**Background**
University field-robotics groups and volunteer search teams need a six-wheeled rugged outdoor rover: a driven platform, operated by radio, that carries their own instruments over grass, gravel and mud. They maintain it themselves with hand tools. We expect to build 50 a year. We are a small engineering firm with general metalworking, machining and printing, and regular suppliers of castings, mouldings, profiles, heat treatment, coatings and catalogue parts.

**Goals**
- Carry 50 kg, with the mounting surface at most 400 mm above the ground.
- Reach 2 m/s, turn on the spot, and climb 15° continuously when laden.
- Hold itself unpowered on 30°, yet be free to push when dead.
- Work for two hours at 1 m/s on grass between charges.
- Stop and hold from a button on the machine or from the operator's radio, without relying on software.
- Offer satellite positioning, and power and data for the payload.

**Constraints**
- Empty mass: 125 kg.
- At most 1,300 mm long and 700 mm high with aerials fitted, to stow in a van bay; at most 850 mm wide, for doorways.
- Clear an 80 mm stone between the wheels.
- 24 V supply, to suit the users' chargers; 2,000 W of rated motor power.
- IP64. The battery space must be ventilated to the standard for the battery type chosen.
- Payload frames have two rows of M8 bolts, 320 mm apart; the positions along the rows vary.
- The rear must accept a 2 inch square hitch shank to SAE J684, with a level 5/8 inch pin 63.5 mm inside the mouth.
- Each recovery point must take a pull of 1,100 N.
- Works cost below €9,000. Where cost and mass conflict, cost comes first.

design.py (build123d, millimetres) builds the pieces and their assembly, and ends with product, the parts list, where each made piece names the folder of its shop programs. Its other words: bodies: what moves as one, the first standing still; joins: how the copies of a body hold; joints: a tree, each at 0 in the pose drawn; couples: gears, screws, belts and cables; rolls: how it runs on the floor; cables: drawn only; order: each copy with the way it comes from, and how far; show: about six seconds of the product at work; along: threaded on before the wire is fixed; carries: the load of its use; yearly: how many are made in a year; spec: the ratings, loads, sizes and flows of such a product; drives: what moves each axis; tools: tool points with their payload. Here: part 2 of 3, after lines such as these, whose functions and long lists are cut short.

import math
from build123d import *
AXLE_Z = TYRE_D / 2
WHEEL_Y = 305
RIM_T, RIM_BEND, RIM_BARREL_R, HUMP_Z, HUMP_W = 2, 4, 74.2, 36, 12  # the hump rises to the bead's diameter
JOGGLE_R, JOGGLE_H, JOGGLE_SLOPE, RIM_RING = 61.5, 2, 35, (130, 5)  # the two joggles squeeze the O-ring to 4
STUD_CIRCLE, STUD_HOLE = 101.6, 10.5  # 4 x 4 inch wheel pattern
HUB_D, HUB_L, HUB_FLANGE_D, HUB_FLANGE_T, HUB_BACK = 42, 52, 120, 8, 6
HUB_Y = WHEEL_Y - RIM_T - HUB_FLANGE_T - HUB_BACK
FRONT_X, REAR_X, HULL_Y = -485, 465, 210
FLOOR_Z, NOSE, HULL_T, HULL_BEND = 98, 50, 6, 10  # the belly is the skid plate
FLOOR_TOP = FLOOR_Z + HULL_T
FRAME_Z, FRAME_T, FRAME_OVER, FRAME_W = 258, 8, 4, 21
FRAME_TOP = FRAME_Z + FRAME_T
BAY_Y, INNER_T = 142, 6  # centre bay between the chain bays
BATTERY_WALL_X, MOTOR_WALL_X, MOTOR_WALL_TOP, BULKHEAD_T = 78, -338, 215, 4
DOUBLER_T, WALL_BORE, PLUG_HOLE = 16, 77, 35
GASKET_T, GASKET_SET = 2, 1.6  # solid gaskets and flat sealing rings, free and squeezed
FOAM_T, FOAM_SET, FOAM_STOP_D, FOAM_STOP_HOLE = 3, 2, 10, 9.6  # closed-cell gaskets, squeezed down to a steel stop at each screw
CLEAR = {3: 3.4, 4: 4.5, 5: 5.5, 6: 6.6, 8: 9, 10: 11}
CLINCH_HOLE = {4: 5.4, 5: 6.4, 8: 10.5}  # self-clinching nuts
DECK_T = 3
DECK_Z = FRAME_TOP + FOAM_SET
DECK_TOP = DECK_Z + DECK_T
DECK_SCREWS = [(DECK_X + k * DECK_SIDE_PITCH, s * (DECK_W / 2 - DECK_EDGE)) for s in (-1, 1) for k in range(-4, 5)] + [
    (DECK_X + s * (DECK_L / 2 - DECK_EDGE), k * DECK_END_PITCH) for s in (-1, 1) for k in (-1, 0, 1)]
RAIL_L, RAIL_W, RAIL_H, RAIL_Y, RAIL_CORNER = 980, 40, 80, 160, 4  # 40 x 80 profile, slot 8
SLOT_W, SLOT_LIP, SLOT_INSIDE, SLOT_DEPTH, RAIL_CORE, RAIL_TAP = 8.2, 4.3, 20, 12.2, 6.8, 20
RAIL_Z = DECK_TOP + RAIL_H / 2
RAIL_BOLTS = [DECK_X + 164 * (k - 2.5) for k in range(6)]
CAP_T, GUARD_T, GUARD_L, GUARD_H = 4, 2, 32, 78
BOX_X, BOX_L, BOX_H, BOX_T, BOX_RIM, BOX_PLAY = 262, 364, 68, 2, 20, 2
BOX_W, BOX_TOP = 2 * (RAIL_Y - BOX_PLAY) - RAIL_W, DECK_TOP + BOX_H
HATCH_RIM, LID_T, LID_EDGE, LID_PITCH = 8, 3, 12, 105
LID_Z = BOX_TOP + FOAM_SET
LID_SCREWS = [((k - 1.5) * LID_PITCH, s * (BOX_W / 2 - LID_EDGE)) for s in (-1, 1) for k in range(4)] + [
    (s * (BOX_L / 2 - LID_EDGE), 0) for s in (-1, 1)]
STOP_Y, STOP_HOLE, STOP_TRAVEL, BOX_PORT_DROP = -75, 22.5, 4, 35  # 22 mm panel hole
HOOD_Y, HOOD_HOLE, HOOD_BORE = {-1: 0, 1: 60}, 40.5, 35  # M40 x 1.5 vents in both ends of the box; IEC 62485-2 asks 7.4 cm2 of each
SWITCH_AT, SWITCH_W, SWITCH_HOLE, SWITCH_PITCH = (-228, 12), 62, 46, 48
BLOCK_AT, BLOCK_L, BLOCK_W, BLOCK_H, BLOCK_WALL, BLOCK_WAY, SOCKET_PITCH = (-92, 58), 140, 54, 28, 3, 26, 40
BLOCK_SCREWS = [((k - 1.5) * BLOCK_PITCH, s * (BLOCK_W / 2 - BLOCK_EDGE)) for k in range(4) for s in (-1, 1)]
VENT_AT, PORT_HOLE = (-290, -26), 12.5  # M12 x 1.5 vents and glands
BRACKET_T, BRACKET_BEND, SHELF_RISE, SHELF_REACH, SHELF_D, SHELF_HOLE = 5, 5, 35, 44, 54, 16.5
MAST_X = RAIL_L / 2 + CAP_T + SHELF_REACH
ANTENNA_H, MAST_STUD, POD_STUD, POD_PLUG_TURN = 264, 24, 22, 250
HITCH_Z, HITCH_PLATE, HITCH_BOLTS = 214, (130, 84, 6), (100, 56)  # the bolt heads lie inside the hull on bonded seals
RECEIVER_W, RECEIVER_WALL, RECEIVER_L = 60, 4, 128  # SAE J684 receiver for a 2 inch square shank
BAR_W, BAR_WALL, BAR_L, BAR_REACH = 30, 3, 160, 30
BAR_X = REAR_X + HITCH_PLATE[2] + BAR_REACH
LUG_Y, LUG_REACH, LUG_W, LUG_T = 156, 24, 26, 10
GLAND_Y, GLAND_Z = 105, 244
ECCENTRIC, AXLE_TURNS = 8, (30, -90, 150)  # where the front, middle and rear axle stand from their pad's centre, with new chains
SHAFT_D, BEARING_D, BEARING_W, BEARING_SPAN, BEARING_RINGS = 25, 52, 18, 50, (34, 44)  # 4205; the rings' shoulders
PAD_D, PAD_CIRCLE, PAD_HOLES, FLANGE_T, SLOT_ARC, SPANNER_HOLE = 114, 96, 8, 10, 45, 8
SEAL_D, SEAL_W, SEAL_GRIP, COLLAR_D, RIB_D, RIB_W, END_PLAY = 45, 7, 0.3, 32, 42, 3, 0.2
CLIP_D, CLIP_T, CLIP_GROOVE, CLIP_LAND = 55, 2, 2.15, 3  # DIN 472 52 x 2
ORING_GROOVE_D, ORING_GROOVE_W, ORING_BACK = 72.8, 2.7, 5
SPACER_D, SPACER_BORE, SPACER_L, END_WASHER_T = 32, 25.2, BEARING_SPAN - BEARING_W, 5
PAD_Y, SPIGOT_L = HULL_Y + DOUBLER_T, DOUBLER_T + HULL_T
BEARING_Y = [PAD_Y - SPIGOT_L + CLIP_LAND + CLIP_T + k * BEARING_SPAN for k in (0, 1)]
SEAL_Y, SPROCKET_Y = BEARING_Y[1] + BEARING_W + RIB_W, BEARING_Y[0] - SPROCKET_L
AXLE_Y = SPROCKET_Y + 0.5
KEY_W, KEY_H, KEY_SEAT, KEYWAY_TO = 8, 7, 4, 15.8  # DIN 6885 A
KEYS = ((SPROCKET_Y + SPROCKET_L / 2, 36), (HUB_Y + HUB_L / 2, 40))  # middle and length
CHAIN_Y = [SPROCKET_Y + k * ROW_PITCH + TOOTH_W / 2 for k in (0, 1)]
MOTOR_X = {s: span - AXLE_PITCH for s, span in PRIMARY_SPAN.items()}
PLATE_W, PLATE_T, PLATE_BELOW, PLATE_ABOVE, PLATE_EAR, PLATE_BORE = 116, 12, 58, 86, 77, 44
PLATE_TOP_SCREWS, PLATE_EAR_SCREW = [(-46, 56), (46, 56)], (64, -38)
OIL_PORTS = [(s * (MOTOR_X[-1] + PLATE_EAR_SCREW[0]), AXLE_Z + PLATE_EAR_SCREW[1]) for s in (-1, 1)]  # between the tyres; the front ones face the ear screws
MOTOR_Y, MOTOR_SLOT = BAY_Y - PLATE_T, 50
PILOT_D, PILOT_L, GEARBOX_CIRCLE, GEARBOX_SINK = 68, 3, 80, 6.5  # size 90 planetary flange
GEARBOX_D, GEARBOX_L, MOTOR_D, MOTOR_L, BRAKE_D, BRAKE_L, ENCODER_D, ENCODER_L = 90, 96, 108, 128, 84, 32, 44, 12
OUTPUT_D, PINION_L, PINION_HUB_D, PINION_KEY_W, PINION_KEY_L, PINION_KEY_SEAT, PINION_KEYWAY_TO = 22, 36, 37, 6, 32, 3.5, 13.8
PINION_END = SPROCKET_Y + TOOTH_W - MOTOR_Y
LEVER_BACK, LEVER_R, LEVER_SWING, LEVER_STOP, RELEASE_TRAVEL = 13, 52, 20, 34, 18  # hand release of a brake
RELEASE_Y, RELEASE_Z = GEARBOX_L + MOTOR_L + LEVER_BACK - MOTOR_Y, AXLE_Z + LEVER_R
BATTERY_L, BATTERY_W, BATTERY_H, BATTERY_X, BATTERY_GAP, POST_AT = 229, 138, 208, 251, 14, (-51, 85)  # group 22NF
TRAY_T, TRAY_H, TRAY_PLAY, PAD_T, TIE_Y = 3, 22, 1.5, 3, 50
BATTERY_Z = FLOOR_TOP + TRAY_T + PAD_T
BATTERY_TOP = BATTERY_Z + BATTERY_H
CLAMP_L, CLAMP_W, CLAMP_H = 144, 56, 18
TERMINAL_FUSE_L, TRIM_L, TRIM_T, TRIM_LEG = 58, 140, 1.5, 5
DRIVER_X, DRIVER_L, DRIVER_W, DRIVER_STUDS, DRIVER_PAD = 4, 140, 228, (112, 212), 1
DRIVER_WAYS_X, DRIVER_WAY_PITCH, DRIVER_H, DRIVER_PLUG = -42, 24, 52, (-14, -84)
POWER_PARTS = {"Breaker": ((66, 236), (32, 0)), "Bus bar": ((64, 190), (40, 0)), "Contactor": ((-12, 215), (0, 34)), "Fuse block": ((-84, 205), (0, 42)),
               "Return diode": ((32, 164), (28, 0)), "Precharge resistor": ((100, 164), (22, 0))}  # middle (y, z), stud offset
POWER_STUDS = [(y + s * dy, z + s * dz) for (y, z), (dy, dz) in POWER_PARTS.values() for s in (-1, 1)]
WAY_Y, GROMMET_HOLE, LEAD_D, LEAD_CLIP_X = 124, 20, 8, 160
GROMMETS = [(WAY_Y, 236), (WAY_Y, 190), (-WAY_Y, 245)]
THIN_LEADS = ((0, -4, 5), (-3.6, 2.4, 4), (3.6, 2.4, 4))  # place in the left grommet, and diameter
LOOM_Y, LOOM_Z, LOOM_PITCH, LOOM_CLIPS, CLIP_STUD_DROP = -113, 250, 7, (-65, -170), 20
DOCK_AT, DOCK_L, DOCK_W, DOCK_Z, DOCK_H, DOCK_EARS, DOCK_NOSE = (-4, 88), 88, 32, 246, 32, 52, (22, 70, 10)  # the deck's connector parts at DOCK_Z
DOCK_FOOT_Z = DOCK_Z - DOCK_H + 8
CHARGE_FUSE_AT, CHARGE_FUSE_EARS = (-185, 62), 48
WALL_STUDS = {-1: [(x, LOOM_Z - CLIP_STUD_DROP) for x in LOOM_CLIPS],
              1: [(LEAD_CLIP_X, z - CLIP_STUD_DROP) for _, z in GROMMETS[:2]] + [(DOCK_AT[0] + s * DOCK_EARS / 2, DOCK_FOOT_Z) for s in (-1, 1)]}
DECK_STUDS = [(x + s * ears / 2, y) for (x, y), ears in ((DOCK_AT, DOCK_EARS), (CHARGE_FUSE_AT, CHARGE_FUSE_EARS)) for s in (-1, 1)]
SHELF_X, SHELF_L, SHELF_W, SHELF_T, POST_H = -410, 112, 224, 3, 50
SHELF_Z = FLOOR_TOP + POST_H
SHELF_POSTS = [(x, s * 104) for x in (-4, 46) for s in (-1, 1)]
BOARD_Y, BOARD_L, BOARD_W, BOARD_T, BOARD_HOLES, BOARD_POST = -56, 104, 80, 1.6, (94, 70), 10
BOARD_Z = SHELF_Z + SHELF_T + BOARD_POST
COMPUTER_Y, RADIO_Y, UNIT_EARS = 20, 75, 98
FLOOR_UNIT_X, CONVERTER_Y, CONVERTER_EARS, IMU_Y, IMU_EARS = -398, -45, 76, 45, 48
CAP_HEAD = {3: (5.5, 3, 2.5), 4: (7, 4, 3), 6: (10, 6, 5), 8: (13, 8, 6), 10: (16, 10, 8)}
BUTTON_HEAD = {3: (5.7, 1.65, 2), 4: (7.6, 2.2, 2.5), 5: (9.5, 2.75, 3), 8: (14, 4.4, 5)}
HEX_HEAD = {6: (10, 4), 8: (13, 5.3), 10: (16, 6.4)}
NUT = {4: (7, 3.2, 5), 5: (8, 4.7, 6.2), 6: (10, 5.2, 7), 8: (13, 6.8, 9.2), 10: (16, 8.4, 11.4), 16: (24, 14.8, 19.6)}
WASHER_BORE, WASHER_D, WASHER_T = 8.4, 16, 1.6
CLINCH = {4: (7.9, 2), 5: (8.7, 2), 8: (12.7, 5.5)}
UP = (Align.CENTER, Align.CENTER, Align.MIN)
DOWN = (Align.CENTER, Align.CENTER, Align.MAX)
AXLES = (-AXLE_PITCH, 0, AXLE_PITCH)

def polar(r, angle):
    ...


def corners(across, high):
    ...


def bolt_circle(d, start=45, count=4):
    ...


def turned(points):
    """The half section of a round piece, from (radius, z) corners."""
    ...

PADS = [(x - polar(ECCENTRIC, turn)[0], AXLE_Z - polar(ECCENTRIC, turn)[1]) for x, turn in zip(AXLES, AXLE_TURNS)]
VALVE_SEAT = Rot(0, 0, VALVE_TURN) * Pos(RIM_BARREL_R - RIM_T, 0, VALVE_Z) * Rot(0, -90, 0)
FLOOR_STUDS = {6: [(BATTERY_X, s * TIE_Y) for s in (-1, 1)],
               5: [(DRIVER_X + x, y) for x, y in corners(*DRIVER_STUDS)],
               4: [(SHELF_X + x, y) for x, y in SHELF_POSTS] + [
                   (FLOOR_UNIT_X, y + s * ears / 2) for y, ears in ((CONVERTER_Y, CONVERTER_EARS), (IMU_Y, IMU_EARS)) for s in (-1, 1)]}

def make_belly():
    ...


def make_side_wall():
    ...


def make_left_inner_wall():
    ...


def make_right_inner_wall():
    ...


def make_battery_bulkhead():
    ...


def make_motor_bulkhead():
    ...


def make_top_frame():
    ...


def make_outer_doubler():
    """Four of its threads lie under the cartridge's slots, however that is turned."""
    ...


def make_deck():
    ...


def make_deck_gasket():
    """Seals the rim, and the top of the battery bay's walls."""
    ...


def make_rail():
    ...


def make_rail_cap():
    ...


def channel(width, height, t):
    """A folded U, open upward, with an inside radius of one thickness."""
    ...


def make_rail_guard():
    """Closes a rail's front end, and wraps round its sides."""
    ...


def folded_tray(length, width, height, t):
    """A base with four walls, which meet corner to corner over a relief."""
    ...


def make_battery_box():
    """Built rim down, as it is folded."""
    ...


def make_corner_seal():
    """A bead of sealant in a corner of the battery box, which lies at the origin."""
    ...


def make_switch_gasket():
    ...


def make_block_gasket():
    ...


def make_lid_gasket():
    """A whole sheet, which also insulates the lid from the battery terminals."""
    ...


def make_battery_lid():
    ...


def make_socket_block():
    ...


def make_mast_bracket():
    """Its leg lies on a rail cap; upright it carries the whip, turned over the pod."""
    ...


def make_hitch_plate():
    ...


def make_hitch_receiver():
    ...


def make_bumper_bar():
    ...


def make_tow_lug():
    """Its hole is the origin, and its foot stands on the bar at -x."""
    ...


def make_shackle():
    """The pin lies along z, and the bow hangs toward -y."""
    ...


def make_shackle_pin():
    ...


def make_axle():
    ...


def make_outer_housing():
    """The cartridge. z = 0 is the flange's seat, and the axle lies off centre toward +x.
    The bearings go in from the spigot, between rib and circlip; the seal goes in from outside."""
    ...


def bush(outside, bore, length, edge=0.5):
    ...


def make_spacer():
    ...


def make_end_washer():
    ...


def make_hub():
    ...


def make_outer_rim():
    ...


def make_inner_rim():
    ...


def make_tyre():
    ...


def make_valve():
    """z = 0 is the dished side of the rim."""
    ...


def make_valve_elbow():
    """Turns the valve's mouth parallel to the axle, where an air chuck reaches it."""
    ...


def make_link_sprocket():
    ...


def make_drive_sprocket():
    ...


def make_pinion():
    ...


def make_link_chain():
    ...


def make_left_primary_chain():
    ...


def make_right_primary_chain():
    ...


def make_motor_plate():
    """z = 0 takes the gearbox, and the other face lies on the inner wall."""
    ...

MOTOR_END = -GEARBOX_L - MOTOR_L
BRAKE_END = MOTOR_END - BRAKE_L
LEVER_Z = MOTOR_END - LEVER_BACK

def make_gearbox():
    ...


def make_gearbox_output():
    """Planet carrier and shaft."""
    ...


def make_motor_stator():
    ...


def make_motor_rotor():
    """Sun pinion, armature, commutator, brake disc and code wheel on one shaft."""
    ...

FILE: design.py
def make_brake():
    r = BRAKE_D / 2
    section = turned([(10, MOTOR_END), (r, MOTOR_END), (r, LEVER_Z + 2), (r - 4, LEVER_Z + 2), (r - 4, LEVER_Z - 2), (r, LEVER_Z - 2),
                      (r, BRAKE_END + 2), (r - 2, BRAKE_END), (6, BRAKE_END), (6, MOTOR_END - 10.2), (32, MOTOR_END - 10.2), (32, MOTOR_END - 4.8), (10, MOTOR_END - 4.8)])
    with BuildPart() as brake:
        revolve(section, Axis.Z)
        with Locations((0, LEVER_R - 6, LEVER_Z + 7)):  # bracket, with a stop for the release's sheath on either hand
            Box(2 * LEVER_STOP, 24, 4)
        with Locations(*[(s * (LEVER_STOP - 1.5), LEVER_R, LEVER_Z) for s in (-1, 1)]):
            Box(3, 12, 10)
            Cylinder(1.25, 3, rotation=(0, 90, 0), mode=Mode.SUBTRACT)
        with Locations((0, r + 2, BRAKE_END + 8)):  # coil plug
            Box(20, 14, 10)
    return brake.part


def make_brake_lever():
    """A cam ring, which lifts the brake's armature when it is turned either way, and springs back."""
    with BuildPart() as lever:
        with BuildSketch(Plane.XY.offset(LEVER_Z)):
            Circle(BRAKE_D / 2)
            Rectangle(10, LEVER_R + 6, align=(Align.CENTER, Align.MIN))
            Circle(BRAKE_D / 2 - 3.9, mode=Mode.SUBTRACT)
        extrude(amount=1.9, both=True)
    return lever.part


def make_release_guide():
    """The bulkhead fitting of a pull control; z = 0 lies on its sealing ring."""
    return revolved([(1, -32), (4, -32), (4, -26), (5, -26), (5, -16), (6, -16), (6, 0), (13, 0), (13, 4), (7, 4), (7, 12), (3.05, 12), (3.05, -24), (1, -24)])


def make_release_handle():
    with BuildPart() as handle:
        with BuildSketch(Plane.XY.offset(28)):
            SlotOverall(56, 13)
        extrude(amount=12)
        fillet(handle.edges().group_by(Axis.Z)[-1], 3)
        with Locations((0, 0, 28)):
            Cylinder(6, 16, align=DOWN)
            Cylinder(3, 51, align=DOWN)
    return handle.part


def make_encoder():
    r, end = ENCODER_D / 2, BRAKE_END - ENCODER_L
    section = turned([(6, BRAKE_END), (r, BRAKE_END), (r, end + 2), (r - 2, end), (0, end), (0, end + 2), (r - 3, end + 2), (r - 3, BRAKE_END - 3), (6, BRAKE_END - 3)])
    with BuildPart() as encoder:
        revolve(section, Axis.Z)
        with Locations((0, r + 3, BRAKE_END - ENCODER_L / 2)):  # keyed plug
            Box(18, 10, 8)
    return encoder.part


# ======== Batteries and electrics ========
TRAY_L, TRAY_W = 2 * BATTERY_W + BATTERY_GAP + 2 * (TRAY_T + TRAY_PLAY), BATTERY_L + 2 * (TRAY_T + TRAY_PLAY)


def make_battery_tray():
    shell = folded_tray(TRAY_L, TRAY_W, TRAY_H, TRAY_T)
    with BuildPart() as tray:
        add(shell)
        with GridLocations(0, 2 * TIE_Y, 1, 2):
            Hole(CLEAR[6] / 2)
    return tray.part


def make_battery_pad():
    with BuildPart() as pad:
        with BuildSketch():
            RectangleRounded(TRAY_L - 4 * TRAY_T, TRAY_W - 4 * TRAY_T, 5)
            with GridLocations(0, 2 * TIE_Y, 1, 2):
                Circle(7, mode=Mode.SUBTRACT)
        extrude(amount=PAD_T)
    return pad.part


def make_battery_clamp():
    section = channel(CLAMP_W, CLAMP_H, TRAY_T)
    with BuildPart() as clamp:
        extrude(Plane.XZ * section, amount=CLAMP_L / 2, both=True)
        with GridLocations(0, 2 * TIE_Y, 1, 2):
            Hole(CLEAR[6] / 2)
    return clamp.part


def make_battery():
    with BuildPart() as battery:
        with BuildSketch():
            RectangleRounded(BATTERY_W - 3, BATTERY_L - 3, 6)
        extrude(amount=BATTERY_H - 22)
        with BuildSketch(Plane.XY.offset(BATTERY_H - 22)):
            RectangleRounded(BATTERY_W, BATTERY_L, 7)
        extrude(amount=22)
        with BuildSketch(Plane.XY.offset(BATTERY_H)):  # finger well under the handle
            RectangleRounded(66, 110, 8)
        extrude(amount=-30, mode=Mode.SUBTRACT)
        with Locations((0, 0, BATTERY_H)):
            Box(18, 110, 8, align=DOWN)
        with Locations(*[(POST_AT[0], s * POST_AT[1], BATTERY_H + 3) for s in (-1, 1)]):
            Cylinder(8, 3, align=DOWN)
            Hole(6 / 2, 13)
    return battery.part


def make_cable_lug():
    """16 mm2 ring lug; the barrel points along +x."""
    with BuildPart() as lug:
        with BuildSketch():
            with Locations((4, 0)):
                SlotCenterToCenter(8, 13)
        extrude(amount=2)
        with Locations(Pos(10, 0, 4.5) * Rot(0, 90, 0)):
            Cylinder(4.5, 14, align=UP)
        Hole(6.4 / 2)
    return lug.part


def make_terminal_fuse():
    """Its tongue is bolted on the plus post, and the lead leaves its covered body along +x."""
    with BuildPart() as fuse:
        with BuildSketch():
            with Locations((4, 0)):
                SlotCenterToCenter(8, 14)
        extrude(amount=2)
        with BuildSketch():
            with Locations((TERMINAL_FUSE_L, 0)):
                RectangleRounded(TERMINAL_FUSE_L - 10, 22, 3, align=(Align.MAX, Align.CENTER))
        extrude(amount=13)
        Hole(6.4 / 2)
    return fuse.part


def make_edge_trim():
    """Lies along x; the deck's edge enters it from +y, as far as the origin."""
    with BuildPart() as trim:
        with BuildSketch(Plane.YZ):
            with Locations((-TRIM_T, 0)):
                RectangleRounded(TRIM_T + TRIM_LEG, DECK_T + 2 * TRIM_T, 1, align=(Align.MIN, Align.CENTER))
            Rectangle(TRIM_LEG, DECK_T - 0.3, align=(Align.MIN, Align.CENTER), mode=Mode.SUBTRACT)
        extrude(amount=TRIM_L / 2, both=True)
    return trim.part


def make_motor_driver():
    with BuildPart() as driver:
        Box(DRIVER_L, DRIVER_W, 4, align=UP)
        with Locations((0, 0, 4)):
            Box(DRIVER_L - 8, DRIVER_W - 36, 30, align=UP)
        with Locations((32, 0, 34)), GridLocations(0, 12, 1, 15):  # cooling ribs
            Box(60, 3, 8, align=UP)
        with Locations((DRIVER_WAYS_X, 0, 34)):
            Box(26, 6 * DRIVER_WAY_PITCH, 10, align=UP)
            with GridLocations(0, DRIVER_WAY_PITCH, 1, 6):  # screw terminals
                Box(18, 16, DRIVER_H - 34, align=UP)
        with Locations((*DRIVER_PLUG, 34)):
            Box(14, 18, DRIVER_H - 34, align=UP)
        with Locations(*corners(*DRIVER_STUDS)):
            Hole(CLEAR[5] / 2)
    return driver.part


def make_thermal_pad():
    with BuildPart() as pad:
        with BuildSketch():
            Rectangle(DRIVER_L, DRIVER_W)
            with Locations(*corners(*DRIVER_STUDS)):
                Circle(CLEAR[5] / 2, mode=Mode.SUBTRACT)
        extrude(amount=DRIVER_PAD)
    return pad.part


def eared_unit(size, ears, hole, posts=(), post=(10, 12), round_body=False):
    """A bought unit on a 3 mm foot with two fixing ears, and terminals or plugs on its top."""
    with BuildPart() as unit:
        with BuildSketch():
            SlotCenterToCenter(2 * math.hypot(*ears), 2.6 * hole, rotation=90 * bool(ears[1]))
        extrude(amount=3)
        with BuildSketch():
            RectangleRounded(*size[:2], size[0] / 2 - 0.5 if round_body else 3)
        extrude(amount=size[2])
        chamfer(unit.edges().group_by(Axis.Z)[-1], 1.5)
        with Locations(*[(x, y, size[2]) for x, y in posts]):
            Cylinder(post[0] / 2, post[1], align=UP)
        with Locations(*[(s * ears[0], s * ears[1]) for s in (-1, 1)]):
            Hole(hole / 2)
    return unit.part


TERMINALS = {"Breaker": ((48, 36, 30), [(-13, 0), (13, 0)]), "Bus bar": ((64, 22, 22), [(-24, 0), (0, 0), (24, 0)]),
             "Contactor": ((54, 54, 56), [(0, 13), (0, -13)]), "Fuse block": ((48, 68, 20), [(0, 23), (0, -23), (14, 8), (14, -8), (-14, 8)]),
             "Return diode": ((40, 20, 22), [(-11, 0), (11, 0)]), "Precharge resistor": ((30, 16, 15), [(-8, 0), (8, 0)])}
PLUGS = {"Computer": ((84, 56, 28), [(32, -16), (32, 0), (32, 16), (-22, -16), (-22, 16), (5, 16)]),
         "Radio": ((84, 44, 34), [(32, -12), (32, 12), (10, -12), (-22, 0), (10, 12)])}


def power_part(name):
    return eared_unit(TERMINALS[name][0], POWER_PARTS[name][1], CLEAR[5], TERMINALS[name][1], round_body=name == "Contactor")


def make_breaker():
    return power_part("Breaker")


def make_bus_bar():
    return power_part("Bus bar")


def make_contactor():
    return power_part("Contactor")


def make_fuse_block():
    return power_part("Fuse block")


def make_return_diode():
    return power_part("Return diode")


def make_precharge_resistor():
    return power_part("Precharge resistor")


def make_deck_plug():
    """Hangs under the deck at z = 0; its tapered nose finds the socket as the deck is lowered."""
    high = DECK_Z - DOCK_Z - 0.5
    with BuildPart() as plug:
        with BuildSketch():
            SlotCenterToCenter(DOCK_EARS, 12)
        extrude(amount=3)
        with BuildSketch():
            RectangleRounded(DOCK_W, DOCK_L, 3)
        extrude(amount=high)
        with BuildSketch(Plane.XY.offset(high)):
            RectangleRounded(*DOCK_NOSE[:2], 5)
        extrude(amount=DOCK_NOSE[2])
        chamfer(plug.edges().group_by(Axis.Z)[-1], 3)
        with GridLocations(DOCK_EARS, 0, 2, 1):
            Hole(CLEAR[4] / 2)
    return plug.part


def make_deck_socket():
    """z = 0 is its mouth, and its foot lies on the wall at +y. Its contacts are sunk out of a finger's reach, and float to meet the plug."""
    wall = BAY_Y - DOCK_AT[1]
    with BuildPart() as socket:
        with BuildSketch():
            with Locations((0, wall)):
                Rectangle(DOCK_W, wall + DOCK_L / 2, align=(Align.CENTER, Align.MAX))
        extrude(amount=-DOCK_H)
        with BuildSketch(Plane.XZ.offset(-wall)):
            with Locations((0, DOCK_FOOT_Z - DOCK_Z)):
                SlotCenterToCenter(DOCK_EARS, 14)
                with GridLocations(DOCK_EARS, 0, 2, 1):
                    Circle(CLEAR[4] / 2, mode=Mode.SUBTRACT)
        extrude(amount=3)
        with BuildSketch():
            RectangleRounded(DOCK_NOSE[0] + 1, DOCK_NOSE[1] + 1, 5.5)
        extrude(amount=-DOCK_NOSE[2], mode=Mode.SUBTRACT)
    return socket.part


def make_computer():
    return eared_unit(PLUGS["Computer"][0], (UNIT_EARS / 2, 0), CLEAR[4], PLUGS["Computer"][1], (9, 8))


def make_radio():
    return eared_unit(PLUGS["Radio"][0], (UNIT_EARS / 2, 0), CLEAR[4], PLUGS["Radio"][1], (9, 8))


def make_converter():
    return eared_unit((54, 62, 26), (0, CONVERTER_EARS / 2), CLEAR[4], [(-15, 0)], (8, 2))


def make_inertial_unit():
    return eared_unit((40, 34, 16), (0, IMU_EARS / 2), CLEAR[4], [(-10, 0)], (4, 1))


CHARGE_FUSE_BODY, CHARGE_FUSE_POSTS = (36, 22, 16), [(-10, 0), (10, 0)]


def make_charge_fuse():
    return eared_unit(CHARGE_FUSE_BODY, (CHARGE_FUSE_EARS / 2, 0), CLEAR[4], CHARGE_FUSE_POSTS, (7, 8))


def stand_off_clip(window, reach):
    """Stands off the wall at z = 0, and closes round its leads."""
    with BuildPart() as clip:
        with BuildSketch():
            with Locations((0, -CLIP_STUD_DROP / 2)):
                SlotCenterToCenter(CLIP_STUD_DROP, 10, rotation=90)
        extrude(amount=3)
        Box(10, 5, reach - window / 2, align=UP)
        with BuildSketch(Plane.YZ):
            with Locations((0, reach)):
                RectangleRounded(window + 4, window + 4, 4)
                RectangleRounded(window, window, 2, mode=Mode.SUBTRACT)
        extrude(amount=5, both=True)
        with Locations((0, -CLIP_STUD_DROP, 3)):
            Hole(CLEAR[4] / 2, 3)
    return clip.part


def make_loom_clip():
    return stand_off_clip(3 * LOOM_PITCH + 1, BAY_Y + LOOM_Y)


def make_lead_clip():
    return stand_off_clip(LEAD_D, BAY_Y - WAY_Y)


def make_electronics_plate():
    with BuildPart() as plate:
        with BuildSketch():
            RectangleRounded(SHELF_L, SHELF_W, 6)
            with Locations(*SHELF_POSTS, *[(s * UNIT_EARS / 2, y) for y in (COMPUTER_Y, RADIO_Y) for s in (-1, 1)]):
                Circle(CLEAR[4] / 2, mode=Mode.SUBTRACT)
            with Locations(*[(x, BOARD_Y + y) for x, y in corners(*BOARD_HOLES)]):
                Circle(CLEAR[3] / 2, mode=Mode.SUBTRACT)
        extrude(amount=SHELF_T)
    return plate.part


def make_control_board():
    with BuildPart() as board:
        Box(BOARD_L, BOARD_W, BOARD_T, align=UP)
        with Locations(*corners(*BOARD_HOLES)):
            Hole(3.2 / 2)
    return board.part


def revolved(points):
    section = turned(points)
    with BuildPart() as piece:
        revolve(section, Axis.Z)
    return piece.part


def make_main_switch():
    with BuildPart() as body:
        with BuildSketch():
            RectangleRounded(SWITCH_W, SWITCH_W, 7)
        extrude(amount=5)
        Cone(27, 25, 24, align=UP)
        Cylinder(SWITCH_HOLE / 2 - 1, 21, align=DOWN)
        with Locations((0, 12, -21), (0, -12, -21)):
            Cylinder(5, 14, align=DOWN)
        with Locations(*corners(SWITCH_PITCH, SWITCH_PITCH)):
            Hole(CLEAR[4] / 2)
        with Locations((0, 0, 24)):
            Hole(6.1, 16)
    return body.part


def make_switch_knob():
    with BuildPart() as knob:
        with Locations((0, 0, 24)):
            Cylinder(6, 15, align=DOWN)
            Cylinder(27, 14, align=UP)
        fillet(knob.edges().group_by(Axis.Z)[-1], 5)
        with BuildSketch(Plane.XY.offset(32)):
            SlotOverall(50, 14, rotation=90)
        extrude(amount=14)
        fillet(knob.edges().group_by(Axis.Z)[-1], 3)
    return knob.part


def make_stop_button():
    return revolved([(0, -38), (10, -38), (10, -16), (11, -16), (11, 0), (15, 0), (15, 8), (6.1, 8), (6.1, -10), (0, -10)])


def make_stop_mushroom():
    top = 8 + STOP_TRAVEL
    return revolved([(0, -4), (6, -4), (6, top), (20, top), (20, top + 6), (17, top + 10), (9, top + 12), (0, top + 12.5)])


def panel_socket(mouth, contacts, contact_d, key_turn):
    """An M20 x 1.5 body and an M22 x 1 neck. Mouth, contacts and key differ, so that no plug fits another's socket."""
    with BuildPart() as socket:
        Cylinder(10, 16, align=DOWN)
        Cylinder(15, 3, align=UP)
        Cylinder(11, 13, align=UP)
        with BuildSketch(Plane.XY.offset(13)):
            Circle(mouth / 2)
            with PolarLocations(mouth / 2, 1, key_turn):
                Rectangle(3, 2, mode=Mode.SUBTRACT)
        extrude(amount=-8, mode=Mode.SUBTRACT)
        with Locations((0, 0, 5)), PolarLocations(mouth / 4, contacts, 45):
            Hole(contact_d / 2, 8)
    return socket.part


def make_charge_socket():
    return panel_socket(18, 2, 3.5, 135)


def make_payload_socket():
    return panel_socket(15, 4, 2.4, 0)


def make_data_socket():
    return panel_socket(12, 8, 1, 270)


def make_socket_cap():
    with BuildPart() as cap:
        with BuildSketch(Plane.XY.offset(6)):
            Circle(14)
            with PolarLocations(15.5, 10):
                Circle(2.5, mode=Mode.SUBTRACT)
        extrude(amount=12)
        with Locations((0, 0, 18)):
            Cone(13, 10.5, 3, align=UP)
        Cylinder(11, 13, align=UP, mode=Mode.SUBTRACT)
    return cap.part


def make_antenna():
    """Whip on a sprung base with an N-type bulkhead stud; its flat head points rearward."""
    neck = ANTENNA_H - 10
    section = turned([(0, -MAST_STUD), (8, -MAST_STUD), (8, 0), (23, 0), (23, 3), (15, 4), (17, 12), (19.5, 36), (19.5, 62), (15, 82), (8, 94), (6.5, 100),
                      (5, neck), (0, neck)])
    with BuildPart() as antenna:
        revolve(section, Axis.Z)
        with BuildSketch(Plane.XY.offset(neck)):
            with Locations((11, 0)):
                SlotCenterToCenter(22, 20)
        extrude(amount=ANTENNA_H - neck)
        fillet(antenna.edges().group_by(Axis.Z)[-1], 4)
    return antenna.part


def make_satellite_antenna():
    return revolved([(0, -POD_STUD), (8, -POD_STUD), (8, 0), (13, 0), (13, 62), (10, 68), (0, 68)])


def make_antenna_plug():
    """Screwed onto the end of the whip's stud, at z = 0."""
    return revolved([(0, -28), (4, -28), (7, -8), (10, -6), (10, 8), (8, 8), (8, 0), (0, 0)])


def make_satellite_plug():
    """Screwed onto the end of the stud, at z = 0; its lead leaves along +x."""
    with BuildPart() as plug:
        with Locations((0, 0, 7)):
            Cylinder(10, 10, align=DOWN)
            Cylinder(7, 24, align=DOWN)
        with Locations(Pos(0, 0, -10) * Rot(0, 90, 0)):
            Cylinder(5.5, 36, align=UP)
        Cylinder(8, 7, align=UP, mode=Mode.SUBTRACT)
    return plug.part


def make_gland():
    with BuildPart() as gland:
        with BuildSketch():
            RegularPolygon(7.5, 6, major_radius=False)
        extrude(amount=3.5)
        Cylinder(6, 12, align=DOWN)
        Cylinder(6, 5.5, align=UP)
        with Locations((0, 0, 5.5)):
            Cylinder(8.35, 11, align=UP)
        with Locations((0, 0, 16.5)):
            Cone(8.35, 6, 5.5, align=UP)
        Hole(2.7)
    return gland.part


def make_vent():
    return revolved([(3, -9), (6, -9), (6, 0), (13, 0), (13, 6), (11, 8), (0, 8), (0, 4), (3, 4)])


def make_vent_hood():
    """Open downward, toward -y, so that rain and spray stay out."""
    with BuildPart() as hood:
        Cylinder(20, 14, align=DOWN)
        Cylinder(26, 3, align=UP)
        with BuildSketch(Plane.XY.offset(3)):
            RectangleRounded(46, 44, 3)
        extrude(amount=21)
        with Locations((0, -2, 3)):
            Box(42, 44, 19, align=UP, mode=Mode.SUBTRACT)
        with Locations((0, 0, 3)):
            Hole(HOOD_BORE / 2, 17)
    return hood.part


def wall_plug(hole, wall, leads=()):
    """Rubber that snaps into a wall's hole and seals it, round its leads if it has any."""
    r = hole / 2
    section = turned([(0, -2), (r + 2, -2), (r + 2, 0), (r, 0), (r, wall), (r + 1, wall), (r, wall + 2), (r - 2.5, wall + 2), (r - 2.5, 2), (0, 2)])
    with BuildPart() as plug:
        revolve(section, Axis.Z)
        for x, y, d in leads:
            with Locations((x, y)):
                Hole(d / 2)
    return plug.part


def make_grommet():
    return wall_plug(GROMMET_HOLE, BULKHEAD_T, [(0, 0, LEAD_D)])


def make_loom_grommet():
    return wall_plug(GROMMET_HOLE, BULKHEAD_T, THIN_LEADS)


def make_wall_plug():
    return wall_plug(PLUG_HOLE, HULL_T)


# ======== Standard parts ========
def shank(d, length):
    edge = min(0.12 * d, 0.6)
    return [(0, -length), (d / 2 - edge, -length), (d / 2, edge - length), (d / 2, 0)]


def socket_screw(d, length, button=False):
    across, high, key = (BUTTON_HEAD if button else CAP_HEAD)[d]
    r = across / 2
    head = [(r, 0), (r, 0.15 * high), (0.9 * r, 0.42 * high), (0.7 * r, 0.75 * high), (0.42 * r, high)] if button else [(r, 0), (r, 0.9 * high), (0.9 * r, high)]
    section = turned(shank(d, length) + head + [(0, high)])
    with BuildPart() as screw:
        revolve(section, Axis.Z)
        with BuildSketch(Plane.XY.offset(high)):
            RegularPolygon(key / 2, 6, major_radius=False)
        extrude(amount=-0.55 * high, mode=Mode.SUBTRACT)
    return screw.part


def hex_bolt(d, length):
    flats, high = HEX_HEAD[d]
    section = turned(shank(d, length) + [(0, 0)])
    with BuildPart() as bolt:
        with BuildSketch():
            RegularPolygon(flats / 2, 6, major_radius=False)
        extrude(amount=high)
        revolve(section, Axis.Z)
    return bolt.part


def hexagon(d, flats, high, collar=0):
    with BuildPart() as piece:
        with BuildSketch():
            RegularPolygon(flats / 2, 6, major_radius=False)
        extrude(amount=high)
        if collar:
            with Locations((0, 0, high)):
                Cone(0.47 * flats, 0.4 * flats, collar - high, align=UP)
        Hole(d / 2)
    return piece.part


def lock_nut(d):
    return hexagon(d, *NUT[d])


def clinch_nut(d):
    r, high = CLINCH[d][0] / 2, CLINCH[d][1]
    return revolved([(d / 2, -0.9), (CLINCH_HOLE[d] / 2, -0.9), (CLINCH_HOLE[d] / 2, 0), (r, 0), (r, high), (d / 2, high)])


def stud(d, length):
    return revolved([(0, 0), (d / 2, 0), (d / 2, length - 0.5), (d / 2 - 0.5, length), (0, length)])


def insert(d, length):
    return revolved([(d / 2, -length), (d / 2 + 0.5, -length), (d / 2 + 0.5, 0), (d / 2, 0)])


def key(width, high, length):
    """DIN 6885 A, along z, its bottom at x = 0."""
    with BuildPart() as piece:
        with BuildSketch(Plane.YZ):
            SlotOverall(length, width, rotation=90)
        extrude(amount=high)
    return piece.part


def o_ring(bore, cord):
    with BuildPart() as ring:
        Torus((bore + cord) / 2, cord / 2)
    return ring.part


def make_bearing_outer_ring():
    """With its balls and its two seals, which lie under the rings' faces."""
    r, inner, lip, w = BEARING_D / 2, BEARING_RINGS[0] / 2 + 0.05, BEARING_RINGS[1] / 2, BEARING_W
    return revolved([(inner, 0.5), (lip, 0.5), (lip, 0), (r - 0.6, 0), (r, 0.6), (r, w - 0.6), (r - 0.6, w), (lip, w), (lip, w - 0.5), (inner, w - 0.5)])


def make_shaft_seal():
    r, rim = COLLAR_D / 2, (SEAL_D + SEAL_GRIP) / 2
    return revolved([(r, 1), (r + 2, 1), (r + 2, 5.5), (rim - 1.5, 5.5), (rim - 1.5, 0), (rim, 0), (rim, SEAL_W),
                     (r, SEAL_W), (r, 6.2), (r + 0.8, 5.5), (r, 2)])


def make_circlip():
    with BuildPart() as clip:
        with BuildSketch():
            Circle(CLIP_D / 2)
            with Locations((1, 0)):
                Circle(CLIP_D / 2 - 3.7, mode=Mode.SUBTRACT)
            with Locations(*[polar(CLIP_D / 2 - 3.6, s * 18) for s in (-1, 1)]):
                Circle(3)
                Circle(1.25, mode=Mode.SUBTRACT)
            with Locations((CLIP_D / 2, 0)):
                Rectangle(16, 10, mode=Mode.SUBTRACT)
        extrude(amount=CLIP_T)
    return clip.part


def make_slot_nut():
    """For slot 8; z = 0 bears behind the lips."""
    with BuildPart() as nut:
        with BuildSketch(Plane.YZ):
            Polygon((-3.9, 1.5), (-3.9, 0), (-7, 0), (-7, -3), (-4, -6), (4, -6), (7, -3), (7, 0), (3.9, 0), (3.9, 1.5), align=None)
        extrude(amount=11, both=True)
        Hole(8 / 2)
    return nut.part


def tube_plug(width, wall):
    with BuildPart() as plug:
        with BuildSketch():
            RectangleRounded(width, width, 2 * wall)
        extrude(amount=4)
        chamfer(plug.edges().group_by(Axis.Z)[-1], 1.5)
        with BuildSketch():
            RectangleRounded(width - 2 * wall, width - 2 * wall, wall)
            Rectangle(width - 4 * wall, width - 4 * wall, mode=Mode.SUBTRACT)
        extrude(amount=-12)
    return plug.part


# ======== Places ========
SIDES = (-1, 1)
STATIONS = [(s, x) for s in SIDES for x in AXLES]
OVER, BACK = Rot(180, 0, 0), Rot(0, 180, 0)


def line(side, x, y, z=AXLE_Z):
    """A frame at distance y from the middle, with its z outward and its y up."""
    return Plane((x, side * y, z), x_dir=(-side, 0, 0), z_dir=(0, side, 0)).location


def facing(way, x, y, z):
    """A frame with its z along the hull, rearward for way 1, and its y up."""
    return Plane((x, y, z), x_dir=(0, way, 0), z_dir=(way, 0, 0)).location


def at_axles(y):
    return [line(s, x, y) for s, x in STATIONS]


def around(frames, points):
    return [frame * Pos(*point) for frame in frames for point in points]


def lifted(frames, z):
    return around(frames, [(0, 0, z)])


PAD_SEATS = [line(s, x, PAD_Y, z) for s in SIDES for x, z in PADS]
PAD_TURNS = [turn if s < 0 else 180 - turn for s in SIDES for turn in AXLE_TURNS]
PAD_SCREWS = [f * Pos(x, y, FLANGE_T) for f, turn in zip(PAD_SEATS, PAD_TURNS) for x, y in bolt_circle(PAD_CIRCLE, SLOT_ARC * round((turn + 45) / SLOT_ARC))]
BEARINGS = at_axles(BEARING_Y[0]) + at_axles(BEARING_Y[1])
WHEELS = at_axles(WHEEL_Y)
MOTORS = [line(s, MOTOR_X[s], MOTOR_Y) for s in SIDES]
OUTPUTS = [f * Rot(0, 0, 90 + 90 * s) for f, s in zip(MOTORS, SIDES)]
PLATE_SCREWS = around(MOTORS, PLATE_TOP_SCREWS)
PLATE_WASHERS = [f * BACK for f in PLATE_SCREWS] + around(MOTORS, [(*PLATE_EAR_SCREW, PLATE_T + INNER_T)])
RELEASES = [facing(-1, FRONT_X, -s * RELEASE_Y, RELEASE_Z) for s in SIDES]  # each lies ahead of its brake, across the hull from its wheels
WALL_PLUGS = at_axles(BAY_Y) + [line(s, x, HULL_Y, z) * BACK for s in SIDES for x, z in OIL_PORTS]
WALL_STUD_SEATS = [line(s, x, BAY_Y, z) * BACK for s in SIDES for x, z in WALL_STUDS[s]]
FOAM_STOPS = [Pos(x, y, FRAME_TOP) for x, y in DECK_SCREWS] + [Pos(BOX_X + x, y, BOX_TOP) for x, y in LID_SCREWS]
RAIL_SCREWS = [Pos(x, s * RAIL_Y, DECK_Z) * OVER for s in SIDES for x in RAIL_BOLTS]
RAIL_FRONTS, RAIL_REARS = ([facing(way, way * RAIL_L / 2, s * RAIL_Y, RAIL_Z) for s in SIDES] for way in SIDES)
MAST, POD = Pos(MAST_X, -RAIL_Y, RAIL_Z + SHELF_RISE + BRACKET_T), Pos(MAST_X, RAIL_Y, RAIL_Z - SHELF_RISE)
MAST_PLUG, POD_PLUG = MAST * Pos(0, 0, -MAST_STUD), POD * Pos(0, 0, -POD_STUD) * Rot(0, 0, POD_PLUG_TURN)
BOX = Pos(BOX_X, 0, BOX_TOP) * OVER
STOP = facing(1, BOX_X + BOX_L / 2 + GASKET_SET, STOP_Y, BOX_TOP - BOX_PORT_DROP)
HOODS = [facing(way, BOX_X + way * BOX_L / 2, y, BOX_TOP - BOX_PORT_DROP) for way, y in HOOD_Y.items()]
SWITCH, BLOCK = Pos(*SWITCH_AT, DECK_TOP + GASKET_SET), Pos(*BLOCK_AT, DECK_TOP + GASKET_SET)
SOCKETS = around([BLOCK], [(k * SOCKET_PITCH, 0, BLOCK_H + GASKET_SET) for k in (-1, 0, 1)])  # charge, payload power, payload data
CHARGE_FUSE, DOCK = Pos(*CHARGE_FUSE_AT, DECK_Z) * OVER, Pos(*DOCK_AT, DOCK_Z)
VENT = Pos(*VENT_AT, DECK_TOP)
GLANDS = [facing(1, REAR_X, s * GLAND_Y, GLAND_Z) for s in SIDES]
HITCH = facing(1, REAR_X, 0, HITCH_Z)
SHACKLE_X = BAR_X + BAR_W / 2 + LUG_REACH
SHACKLES = [line(s, SHACKLE_X, LUG_Y, HITCH_Z) for s in SIDES]
BATTERIES = [Pos(BATTERY_X + s * (BATTERY_W + BATTERY_GAP) / 2, 0, BATTERY_Z) * Rot(0, 0, 90 + 90 * s) for s in SIDES]
POSTS = around(BATTERIES, [(POST_AT[0], s * POST_AT[1], BATTERY_H + 3) for s in (1, -1)])  # plus, minus of each
LUGS_ON_POSTS = [f * Rot(0, 0, turn) for f, turn in zip(POSTS, (20, 0, 0, -30))]
TIES = [Pos(x, y, FLOOR_TOP + TRAY_T) for x, y in FLOOR_STUDS[6]]
POWER = {name: facing(-1, BATTERY_WALL_X, *middle) for name, (middle, _) in POWER_PARTS.items()}
SHELF, BOARD = Pos(SHELF_X, 0, SHELF_Z), Pos(SHELF_X, BOARD_Y, BOARD_Z)
UNITS = {"Computer": SHELF * Pos(0, COMPUTER_Y, SHELF_T), "Radio": SHELF * Pos(0, RADIO_Y, SHELF_T)}
UNIT_SCREWS = around(UNITS.values(), [(s * UNIT_EARS / 2, 0) for s in SIDES])
BOARD_SCREWS = around([BOARD], corners(*BOARD_HOLES))

if __name__ == "__main__":
    side_wall, doubler, rail, rail_cap, rail_guard = make_side_wall(), make_outer_doubler(), make_rail(), make_rail_cap(), make_rail_guard()
    housing, axle, hub, spacer, end_washer = make_outer_housing(), make_axle(), make_hub(), make_spacer(), make_end_washer()
    outer_rim, inner_rim, tyre, valve, valve_elbow = make_outer_rim(), make_inner_rim(), make_tyre(), make_valve(), make_valve_elbow()
    link_sprocket, drive_sprocket, pinion, link_chain = make_link_sprocket(), make_drive_sprocket(), make_pinion(), make_link_chain()
    gearbox, output, stator, rotor, brake, encoder = make_gearbox(), make_gearbox_output(), make_motor_stator(), make_motor_rotor(), make_brake(), make_encoder()
    motor_plate, brake_lever, release_guide, release_handle = make_motor_plate(), make_brake_lever(), make_release_guide(), make_release_handle()

    seal, circlip, slot_nut, mast_bracket, bumper_bar = make_shaft_seal(), make_circlip(), make_slot_nut(), make_mast_bracket(), make_bumper_bar()
    battery, lug, socket_cap, hood, gland, grommet = make_battery(), make_cable_lug(), make_socket_cap(), make_vent_hood(), make_gland(), make_grommet()
    tow_lug, shackle, shackle_pin, bar_plug = make_tow_lug(), make_shackle(), make_shackle_pin(), tube_plug(BAR_W, BAR_WALL)
    loom_clip, lead_clip, blanking_plug = make_loom_clip(), make_lead_clip(), make_wall_plug()
    corner_seal, foam_stop = make_corner_seal(), bush(FOAM_STOP_D, 5.3, FOAM_SET, 0)
    outer_ring, inner_ring = make_bearing_outer_ring(), bush(BEARING_RINGS[0], SHAFT_D, BEARING_W, 0.3)
    housing_ring, rim_ring, pinion_key = o_ring(72, 2), o_ring(*RIM_RING), key(PINION_KEY_W, PINION_KEY_W, PINION_KEY_L)
    sprocket_key, hub_key = (key(KEY_W, KEY_H, length) for _, length in KEYS)
    vent_ring, socket_ring, stop_ring, hood_ring = (bush(outside, bore, GASKET_T, 0) for outside, bore in ((26, 12), (30, 20), (30, 22), (52, 40)))
    hub_washer, pinion_washer, washer8 = bush(40, 17, 6, 0), bush(30, 8.4, 3, 0), bush(WASHER_D, WASHER_BORE, WASHER_T, 0)
    nut4, nut5, nut6, nut8, nut10, nut16 = (lock_nut(d) for d in NUT)
    clinch4, clinch5, clinch8 = (clinch_nut(d) for d in CLINCH)
    stud4x12, stud4x15, stud5x16, stud5x20, stud6x20 = stud(4, 12), stud(4, 15), stud(5, 16), stud(5, 20), stud(6, 20)
    tie_rod, insert3, insert4 = revolved(shank(6, 210) + [(0, 0)]), insert(3, 6), insert(4, 8)
    end_bolt, pinion_bolt, hitch_bolt, post_bolt = hex_bolt(10, 25), hex_bolt(8, 20), hex_bolt(8, 25), hex_bolt(6, 12)
    wheel_stud, unit_screw, cap6x12, cap6x16 = socket_screw(10, 30), socket_screw(4, 12), socket_screw(6, 12), socket_screw(6, 16)
    cap8x20, cap8x22, cap8x25 = (socket_screw(8, length) for length in (20, 22, 25))
    button3x6, button3x8, button3x10 = (socket_screw(3, length, True) for length in (6, 8, 10))
    button4x10, button4x12, button5x10, button5x12 = (socket_screw(d, length, True) for d in (4, 5) for length in (10, 12))
    button8x16, button8x20 = (socket_screw(8, length, True) for length in (16, 20))
    port_nut, mast_nut, socket_nut, hood_nut, coupling_nut = hexagon(12, 15, 3), hexagon(16, 24, 8), hexagon(20, 24, 4), hexagon(40, 46, 6), hexagon(6, 10, 30)
    shelf_post, board_post = hexagon(4, 8, POST_H), hexagon(3, 5.5, BOARD_POST)
    upright = Rot(90, 0, 0)

    assembly = Compound(children=[
        Pos() * make_belly(),  # Belly-1
        *[Pos(0, y, 0) * upright * side_wall for y in (HULL_T - HULL_Y, HULL_Y)],  # Side wall
        Pos(0, -BAY_Y, 0) * upright * make_left_inner_wall(),  # Left inner wall-1
        Pos(0, BAY_Y + INNER_T, 0) * upright * make_right_inner_wall(),  # Right inner wall-1
        facing(1, BATTERY_WALL_X, 0, 0) * make_battery_bulkhead(),  # Battery bulkhead-1
        facing(1, MOTOR_WALL_X, 0, 0) * make_motor_bulkhead(),  # Motor bulkhead-1
        Pos(0, 0, FRAME_Z) * make_top_frame(),  # Top frame-1
        *[p * doubler for p in lifted(PAD_SEATS, -DOUBLER_T)],  # Outer doubler
        *[Pos(x, y, FLOOR_Z) * stud6x20 for x, y in FLOOR_STUDS[6]],  # Battery stud
        *[Pos(x, y, FLOOR_Z) * stud5x20 for x, y in FLOOR_STUDS[5]],  # Driver stud
        *[Pos(x, y, FLOOR_Z) * stud4x15 for x, y in FLOOR_STUDS[4]],  # Floor stud
        *[facing(-1, BATTERY_WALL_X + BULKHEAD_T, y, z) * stud5x16 for y, z in POWER_STUDS],  # Bulkhead stud
        *[p * stud4x15 for p in lifted(WALL_STUD_SEATS, -INNER_T)],  # Wall stud
        *[p * clinch8 for p in lifted(PLATE_SCREWS, PLATE_T + INNER_T)],  # Wall nut
        *[facing(1, BATTERY_WALL_X, y, z) * grommet for y, z in GROMMETS[:2]],  # Grommet
        facing(1, BATTERY_WALL_X, *GROMMETS[2]) * make_loom_grommet(),  # Loom grommet-1
        *[p * blanking_plug for p in WALL_PLUGS],  # Wall plug

        *[p * Rot(0, 0, turn) * housing for p, turn in zip(PAD_SEATS, PAD_TURNS)],  # Outer housing
        *[p * washer8 for p in PAD_SCREWS],  # Housing washer
        *[p * cap8x22 for p in lifted(PAD_SCREWS, WASHER_T)],  # Housing bolt
        *[p * housing_ring for p in lifted(PAD_SEATS, -ORING_BACK - ORING_GROOVE_W / 2)],  # Housing O-ring
        *[p * outer_ring for p in BEARINGS],  # Bearing outer ring
        *[p * inner_ring for p in BEARINGS],  # Bearing inner ring
        *[p * spacer for p in at_axles(BEARING_Y[0] + BEARING_W)],  # Spacer
        *[p * circlip for p in at_axles(BEARING_Y[0] - CLIP_T)],  # Circlip
        *[p * seal for p in at_axles(SEAL_Y)],  # Shaft seal
        *[p * axle for p in at_axles(AXLE_Y)],  # Axle
        *[p * Pos(SHAFT_D / 2 - KEY_SEAT, 0, 0) * sprocket_key for p in at_axles(KEYS[0][0])],  # Sprocket key
        *[p * Pos(SHAFT_D / 2 - KEY_SEAT, 0, 0) * hub_key for p in at_axles(KEYS[1][0])],  # Axle key
        *[line(s, AXLES[0], SPROCKET_Y) * drive_sprocket for s in SIDES],  # Drive sprocket
        *[line(s, x, SPROCKET_Y) * link_sprocket for s in SIDES for x in AXLES[1:]],  # Link sprocket
        *[p * end_washer for p in at_axles(SPROCKET_Y - END_WASHER_T)],  # End washer
        *[p * BACK * end_bolt for p in at_axles(SPROCKET_Y - END_WASHER_T)],  # End bolt

        *[p * hub for p in at_axles(HUB_Y)],  # Hub
        *[p * BACK * wheel_stud for p in around(at_axles(HUB_Y + HUB_BACK), bolt_circle(STUD_CIRCLE, 0))],  # Wheel stud
        *[p * hub_washer for p in at_axles(HUB_Y + HUB_L)],  # Hub washer
        *[p * nut16 for p in at_axles(HUB_Y + HUB_L + 6)],  # Axle nut
        *[p * outer_rim for p in WHEELS],  # Outer rim
        *[p * BACK * inner_rim for p in WHEELS],  # Inner rim
        *[p * tyre for p in WHEELS],  # Tyre
        *[p * VALVE_SEAT * valve for p in WHEELS],  # Valve
        *[p * VALVE_SEAT * valve_elbow for p in WHEELS],  # Valve elbow
        *[p * rim_ring for p in WHEELS],  # Rim O-ring
        *[p * BACK * cap6x12 for p in around(lifted(WHEELS, -RIM_T), bolt_circle(STUD_CIRCLE))],  # Rim screw
        *[p * nut6 for p in around(lifted(WHEELS, RIM_T), bolt_circle(STUD_CIRCLE))],  # Rim nut
        *[p * nut10 for p in around(lifted(WHEELS, RIM_T), bolt_circle(STUD_CIRCLE, 0))],  # Wheel nut

        *[Pos(AXLES[k], s * CHAIN_Y[1 - k], AXLE_Z) * upright * link_chain for s in SIDES for k in (0, 1)],  # Link chain
        Pos(AXLES[0], -CHAIN_Y[0], AXLE_Z) * upright * make_left_primary_chain(),  # Left primary chain-1
        Pos(AXLES[0], CHAIN_Y[0], AXLE_Z) * upright * make_right_primary_chain(),  # Right primary chain-1

        *[p * gearbox for p in MOTORS],  # Gearbox
        *[p * output for p in OUTPUTS],  # Gearbox output
        *[p * stator for p in MOTORS],  # Motor stator
        *[p * rotor for p in MOTORS],  # Motor rotor
        *[p * brake for p in MOTORS],  # Brake
        *[p * brake_lever for p in MOTORS],  # Brake lever
        *[p * encoder for p in MOTORS],  # Encoder
        *[p * motor_plate for p in MOTORS],  # Motor plate
        *[p * cap6x16 for p in around(lifted(MOTORS, PLATE_T - GEARBOX_SINK), bolt_circle(GEARBOX_CIRCLE))],  # Gearbox screw
        *[p * Pos(OUTPUT_D / 2 - PINION_KEY_SEAT, 0, PINION_END - PINION_L / 2) * pinion_key for p in OUTPUTS],  # Pinion key
        *[p * OVER * pinion for p in lifted(OUTPUTS, PINION_END)],  # Pinion
        *[p * pinion_washer for p in lifted(OUTPUTS, PINION_END)],  # Pinion washer
        *[p * pinion_bolt for p in lifted(OUTPUTS, PINION_END + 3)],  # Pinion bolt
        *[p * washer8 for p in PLATE_WASHERS],  # Plate washer
        *[p * cap8x25 for p in lifted(PLATE_WASHERS[:4], WASHER_T)],  # Plate screw
        *[p * cap8x20 for p in lifted(PLATE_WASHERS[4:], WASHER_T)],  # Ear screw
        *[p * release_guide for p in lifted(RELEASES, GASKET_SET)],  # Release guide
        *[p * release_handle for p in lifted(RELEASES, GASKET_SET)],  # Release handle

        Pos(BATTERY_X, 0, FLOOR_TOP) * make_battery_tray(),  # Battery tray-1
        Pos(BATTERY_X, 0, FLOOR_TOP + TRAY_T) * make_battery_pad(),  # Battery pad-1
        *[p * coupling_nut for p in TIES],  # Coupling nut
        *[p * tie_rod for p in lifted(TIES, 225)],  # Tie rod
        *[p * battery for p in BATTERIES],  # Battery
        Pos(BATTERY_X, 0, BATTERY_TOP) * make_battery_clamp(),  # Battery clamp-1
        *[p * nut6 for p in lifted(TIES, PAD_T + BATTERY_H + TRAY_T)],  # Tie nut
        LUGS_ON_POSTS[0] * make_terminal_fuse(),  # Terminal fuse-1
        *[p * lug for p in LUGS_ON_POSTS[1:]],  # Cable lug
        *[p * post_bolt for p in lifted(POSTS, 2)],  # Post bolt
        Pos(DRIVER_X, 0, FLOOR_TOP) * make_thermal_pad(),  # Thermal pad-1
        Pos(DRIVER_X, 0, FLOOR_TOP + DRIVER_PAD) * make_motor_driver(),  # Motor driver-1
        *[Pos(x, y, FLOOR_TOP + DRIVER_PAD + 4) * nut5 for x, y in FLOOR_STUDS[5]],  # Driver nut
        POWER["Breaker"] * make_breaker(),  # Breaker-1
        POWER["Bus bar"] * make_bus_bar(),  # Bus bar-1
        POWER["Contactor"] * make_contactor(),  # Contactor-1
        POWER["Fuse block"] * make_fuse_block(),  # Fuse block-1
        POWER["Return diode"] * make_return_diode(),  # Return diode-1
        POWER["Precharge resistor"] * make_precharge_resistor(),  # Precharge resistor-1
        *[facing(-1, BATTERY_WALL_X - 3, y, z) * nut5 for y, z in POWER_STUDS],  # Bulkhead nut
        DOCK * make_deck_socket(),  # Deck socket-1
        *[line(-1, x, BAY_Y, LOOM_Z) * BACK * loom_clip for x in LOOM_CLIPS],  # Loom clip
        *[line(1, LEAD_CLIP_X, BAY_Y, z) * BACK * lead_clip for _, z in GROMMETS[:2]],  # Lead clip
        *[p * nut4 for p in lifted(WALL_STUD_SEATS, 3)],  # Clip nut
        Pos(FLOOR_UNIT_X, CONVERTER_Y, FLOOR_TOP) * make_converter(),  # Converter-1
        Pos(FLOOR_UNIT_X, IMU_Y, FLOOR_TOP) * make_inertial_unit(),  # Inertial unit-1
        *[Pos(x, y, FLOOR_TOP + 3) * nut4 for x, y in FLOOR_STUDS[4][4:]],  # Floor nut
        *[p * shelf_post for p in around(lifted([SHELF], -POST_H), SHELF_POSTS)],  # Plate post
        SHELF * make_electronics_plate(),  # Electronics plate-1
        *[p * button4x10 for p in around(lifted([SHELF], SHELF_T), SHELF_POSTS)],  # Post screw
        UNITS["Computer"] * make_computer(),  # Computer-1
        UNITS["Radio"] * make_radio(),  # Radio-1
        *[p * unit_screw for p in lifted(UNIT_SCREWS, 3)],  # Unit screw
        *[p * OVER * nut4 for p in lifted(UNIT_SCREWS, -SHELF_T)],  # Unit nut
        BOARD * make_control_board(),  # Control board-1
        *[p * board_post for p in lifted(BOARD_SCREWS, -BOARD_POST)],  # Board post
        *[p * button3x6 for p in lifted(BOARD_SCREWS, BOARD_T)],  # Board screw
        *[p * OVER * button3x8 for p in lifted(BOARD_SCREWS, -BOARD_POST - SHELF_T)],  # Board post screw

        HITCH * make_hitch_plate(),  # Hitch plate-1
        HITCH * Pos(0, 0, HITCH_PLATE[2]) * make_hitch_receiver(),  # Hitch receiver-1
        HITCH * Pos(0, 0, HITCH_PLATE[2] + RECEIVER_L) * tube_plug(RECEIVER_W, RECEIVER_WALL),  # Receiver plug-1
        *[line(s, BAR_X, RECEIVER_W / 2, HITCH_Z) * bumper_bar for s in SIDES],  # Bumper bar
        *[line(s, BAR_X, RECEIVER_W / 2 + BAR_L, HITCH_Z) * bar_plug for s in SIDES],  # Bar plug
        *[Pos(SHACKLE_X, s * LUG_Y + LUG_T / 2, HITCH_Z) * upright * tow_lug for s in SIDES],  # Tow lug
        *[p * shackle for p in SHACKLES],  # Shackle
        *[p * shackle_pin for p in SHACKLES],  # Shackle pin
        *[p * BACK * hitch_bolt for p in around(lifted([HITCH], -HULL_T - WASHER_T), corners(*HITCH_BOLTS))],  # Hitch bolt
        *[p * BACK * washer8 for p in around(lifted([HITCH], -HULL_T), corners(*HITCH_BOLTS))],  # Hitch washer
        *[p * nut8 for p in around(lifted([HITCH], HITCH_PLATE[2]), corners(*HITCH_BOLTS))],  # Hitch nut
        *[p * gland for p in GLANDS],  # Gland
        VENT * Pos(0, 0, GASKET_SET) * make_vent(),  # Vent-1
        *[p * vent_ring for p in [*RELEASES, VENT]],  # Vent ring
        *[p * BACK * port_nut for p in lifted(GLANDS + RELEASES, -HULL_T) + lifted([VENT], -DECK_T)],  # Port nut

        Pos(0, 0, FRAME_TOP) * make_deck_gasket(),  # Deck gasket-1
        *[p * foam_stop for p in FOAM_STOPS],  # Gasket stop
        Pos(0, 0, DECK_Z) * make_deck(),  # Deck-1
        *[Pos(x, y, DECK_TOP) * button5x12 for x, y in DECK_SCREWS],  # Deck screw
        *[Pos(x, y, DECK_TOP) * OVER * stud4x12 for x, y in DECK_STUDS],  # Deck stud
        Pos(*DOCK_AT, DECK_Z) * OVER * make_deck_plug(),  # Deck plug-1
        CHARGE_FUSE * make_charge_fuse(),  # Charge fuse-1
        *[Pos(x, y, DECK_Z - 3) * OVER * nut4 for x, y in DECK_STUDS],  # Deck nut
        Pos(BATTERY_X, BOX_W / 2 - HATCH_RIM, DECK_Z + DECK_T / 2) * make_edge_trim(),  # Edge trim-1
        *[Pos(0, s * RAIL_Y, RAIL_Z) * rail for s in SIDES],  # Rail
        *[p * slot_nut for p in lifted(RAIL_SCREWS, -DECK_T - SLOT_LIP)],  # Slot nut
        *[p * washer8 for p in RAIL_SCREWS],  # Rail washer
        *[p * button8x16 for p in lifted(RAIL_SCREWS, WASHER_T)],  # Rail screw
        *[p * BACK * rail_guard for p in lifted(RAIL_FRONTS, GUARD_T)],  # Rail guard
        *[p * rail_cap for p in RAIL_REARS],  # Rail cap
        *[p * Pos(0, k * RAIL_W / 2) * button8x20 for p in lifted(RAIL_FRONTS, GUARD_T) + lifted(RAIL_REARS, CAP_T + BRACKET_T) for k in SIDES],  # Cap screw
        BOX * make_battery_box(),  # Battery box-1
        *[p * Rot(0, 0, turn) * corner_seal for p, turn in zip(around([BOX], corners(BOX_L, BOX_W)), (180, 90, 270, 0))],  # Corner seal
        *[Pos(BOX_X + x, y, BOX_TOP - BOX_T) * OVER * clinch5 for x, y in LID_SCREWS],  # Lid nut
        Pos(BOX_X, 0, LID_Z - FOAM_T) * make_lid_gasket(),  # Lid gasket-1
        Pos(BOX_X, 0, LID_Z) * make_battery_lid(),  # Battery lid-1
        *[Pos(BOX_X + x, y, LID_Z + LID_T) * button5x10 for x, y in LID_SCREWS],  # Lid screw
        *[p * hood for p in lifted(HOODS, GASKET_SET)],  # Vent hood
        *[p * hood_ring for p in HOODS],  # Hood ring
        *[p * BACK * hood_nut for p in lifted(HOODS, -BOX_T)],  # Hood nut
        STOP * make_stop_button(),  # Stop button-1
        STOP * make_stop_mushroom(),  # Stop mushroom-1
        STOP * Pos(0, 0, -GASKET_SET) * stop_ring,  # Stop ring-1
        STOP * Pos(0, 0, -GASKET_SET - BOX_T) * BACK * hexagon(22, 27, 5),  # Stop nut-1
        SWITCH * Pos(0, 0, -GASKET_SET) * make_switch_gasket(),  # Switch gasket-1
        SWITCH * make_main_switch(),  # Main switch-1
        SWITCH * make_switch_knob(),  # Switch knob-1
        *[p * button4x12 for p in around(lifted([SWITCH], 5), corners(SWITCH_PITCH, SWITCH_PITCH))],  # Switch screw
        *[p * OVER * clinch4 for p in around(lifted([SWITCH], -GASKET_SET - DECK_T), corners(SWITCH_PITCH, SWITCH_PITCH))],  # Switch nut
        BLOCK * Pos(0, 0, -GASKET_SET) * make_block_gasket(),  # Block gasket-1
        BLOCK * make_socket_block(),  # Socket block-1
        *[p * OVER * insert4 for p in around([BLOCK], BLOCK_SCREWS)],  # Block insert
        *[p * OVER * button4x10 for p in around(lifted([BLOCK], -GASKET_SET - DECK_T), BLOCK_SCREWS)],  # Block screw
        SOCKETS[0] * make_charge_socket(),  # Charge socket-1
        SOCKETS[1] * make_payload_socket(),  # Payload socket-1
        SOCKETS[2] * make_data_socket(),  # Data socket-1
        *[p * socket_cap for p in SOCKETS],  # Socket cap
        *[p * socket_ring for p in lifted(SOCKETS, -GASKET_SET)],  # Socket ring
        *[p * OVER * socket_nut for p in lifted(SOCKETS, -GASKET_SET - BLOCK_WALL)],  # Socket nut
        *[Pos(RAIL_L / 2 + CAP_T, s * RAIL_Y, RAIL_Z) * Rot(90 + 90 * s, 0, 0) * mast_bracket for s in SIDES],  # Mast bracket
        MAST * make_antenna(),  # Antenna-1
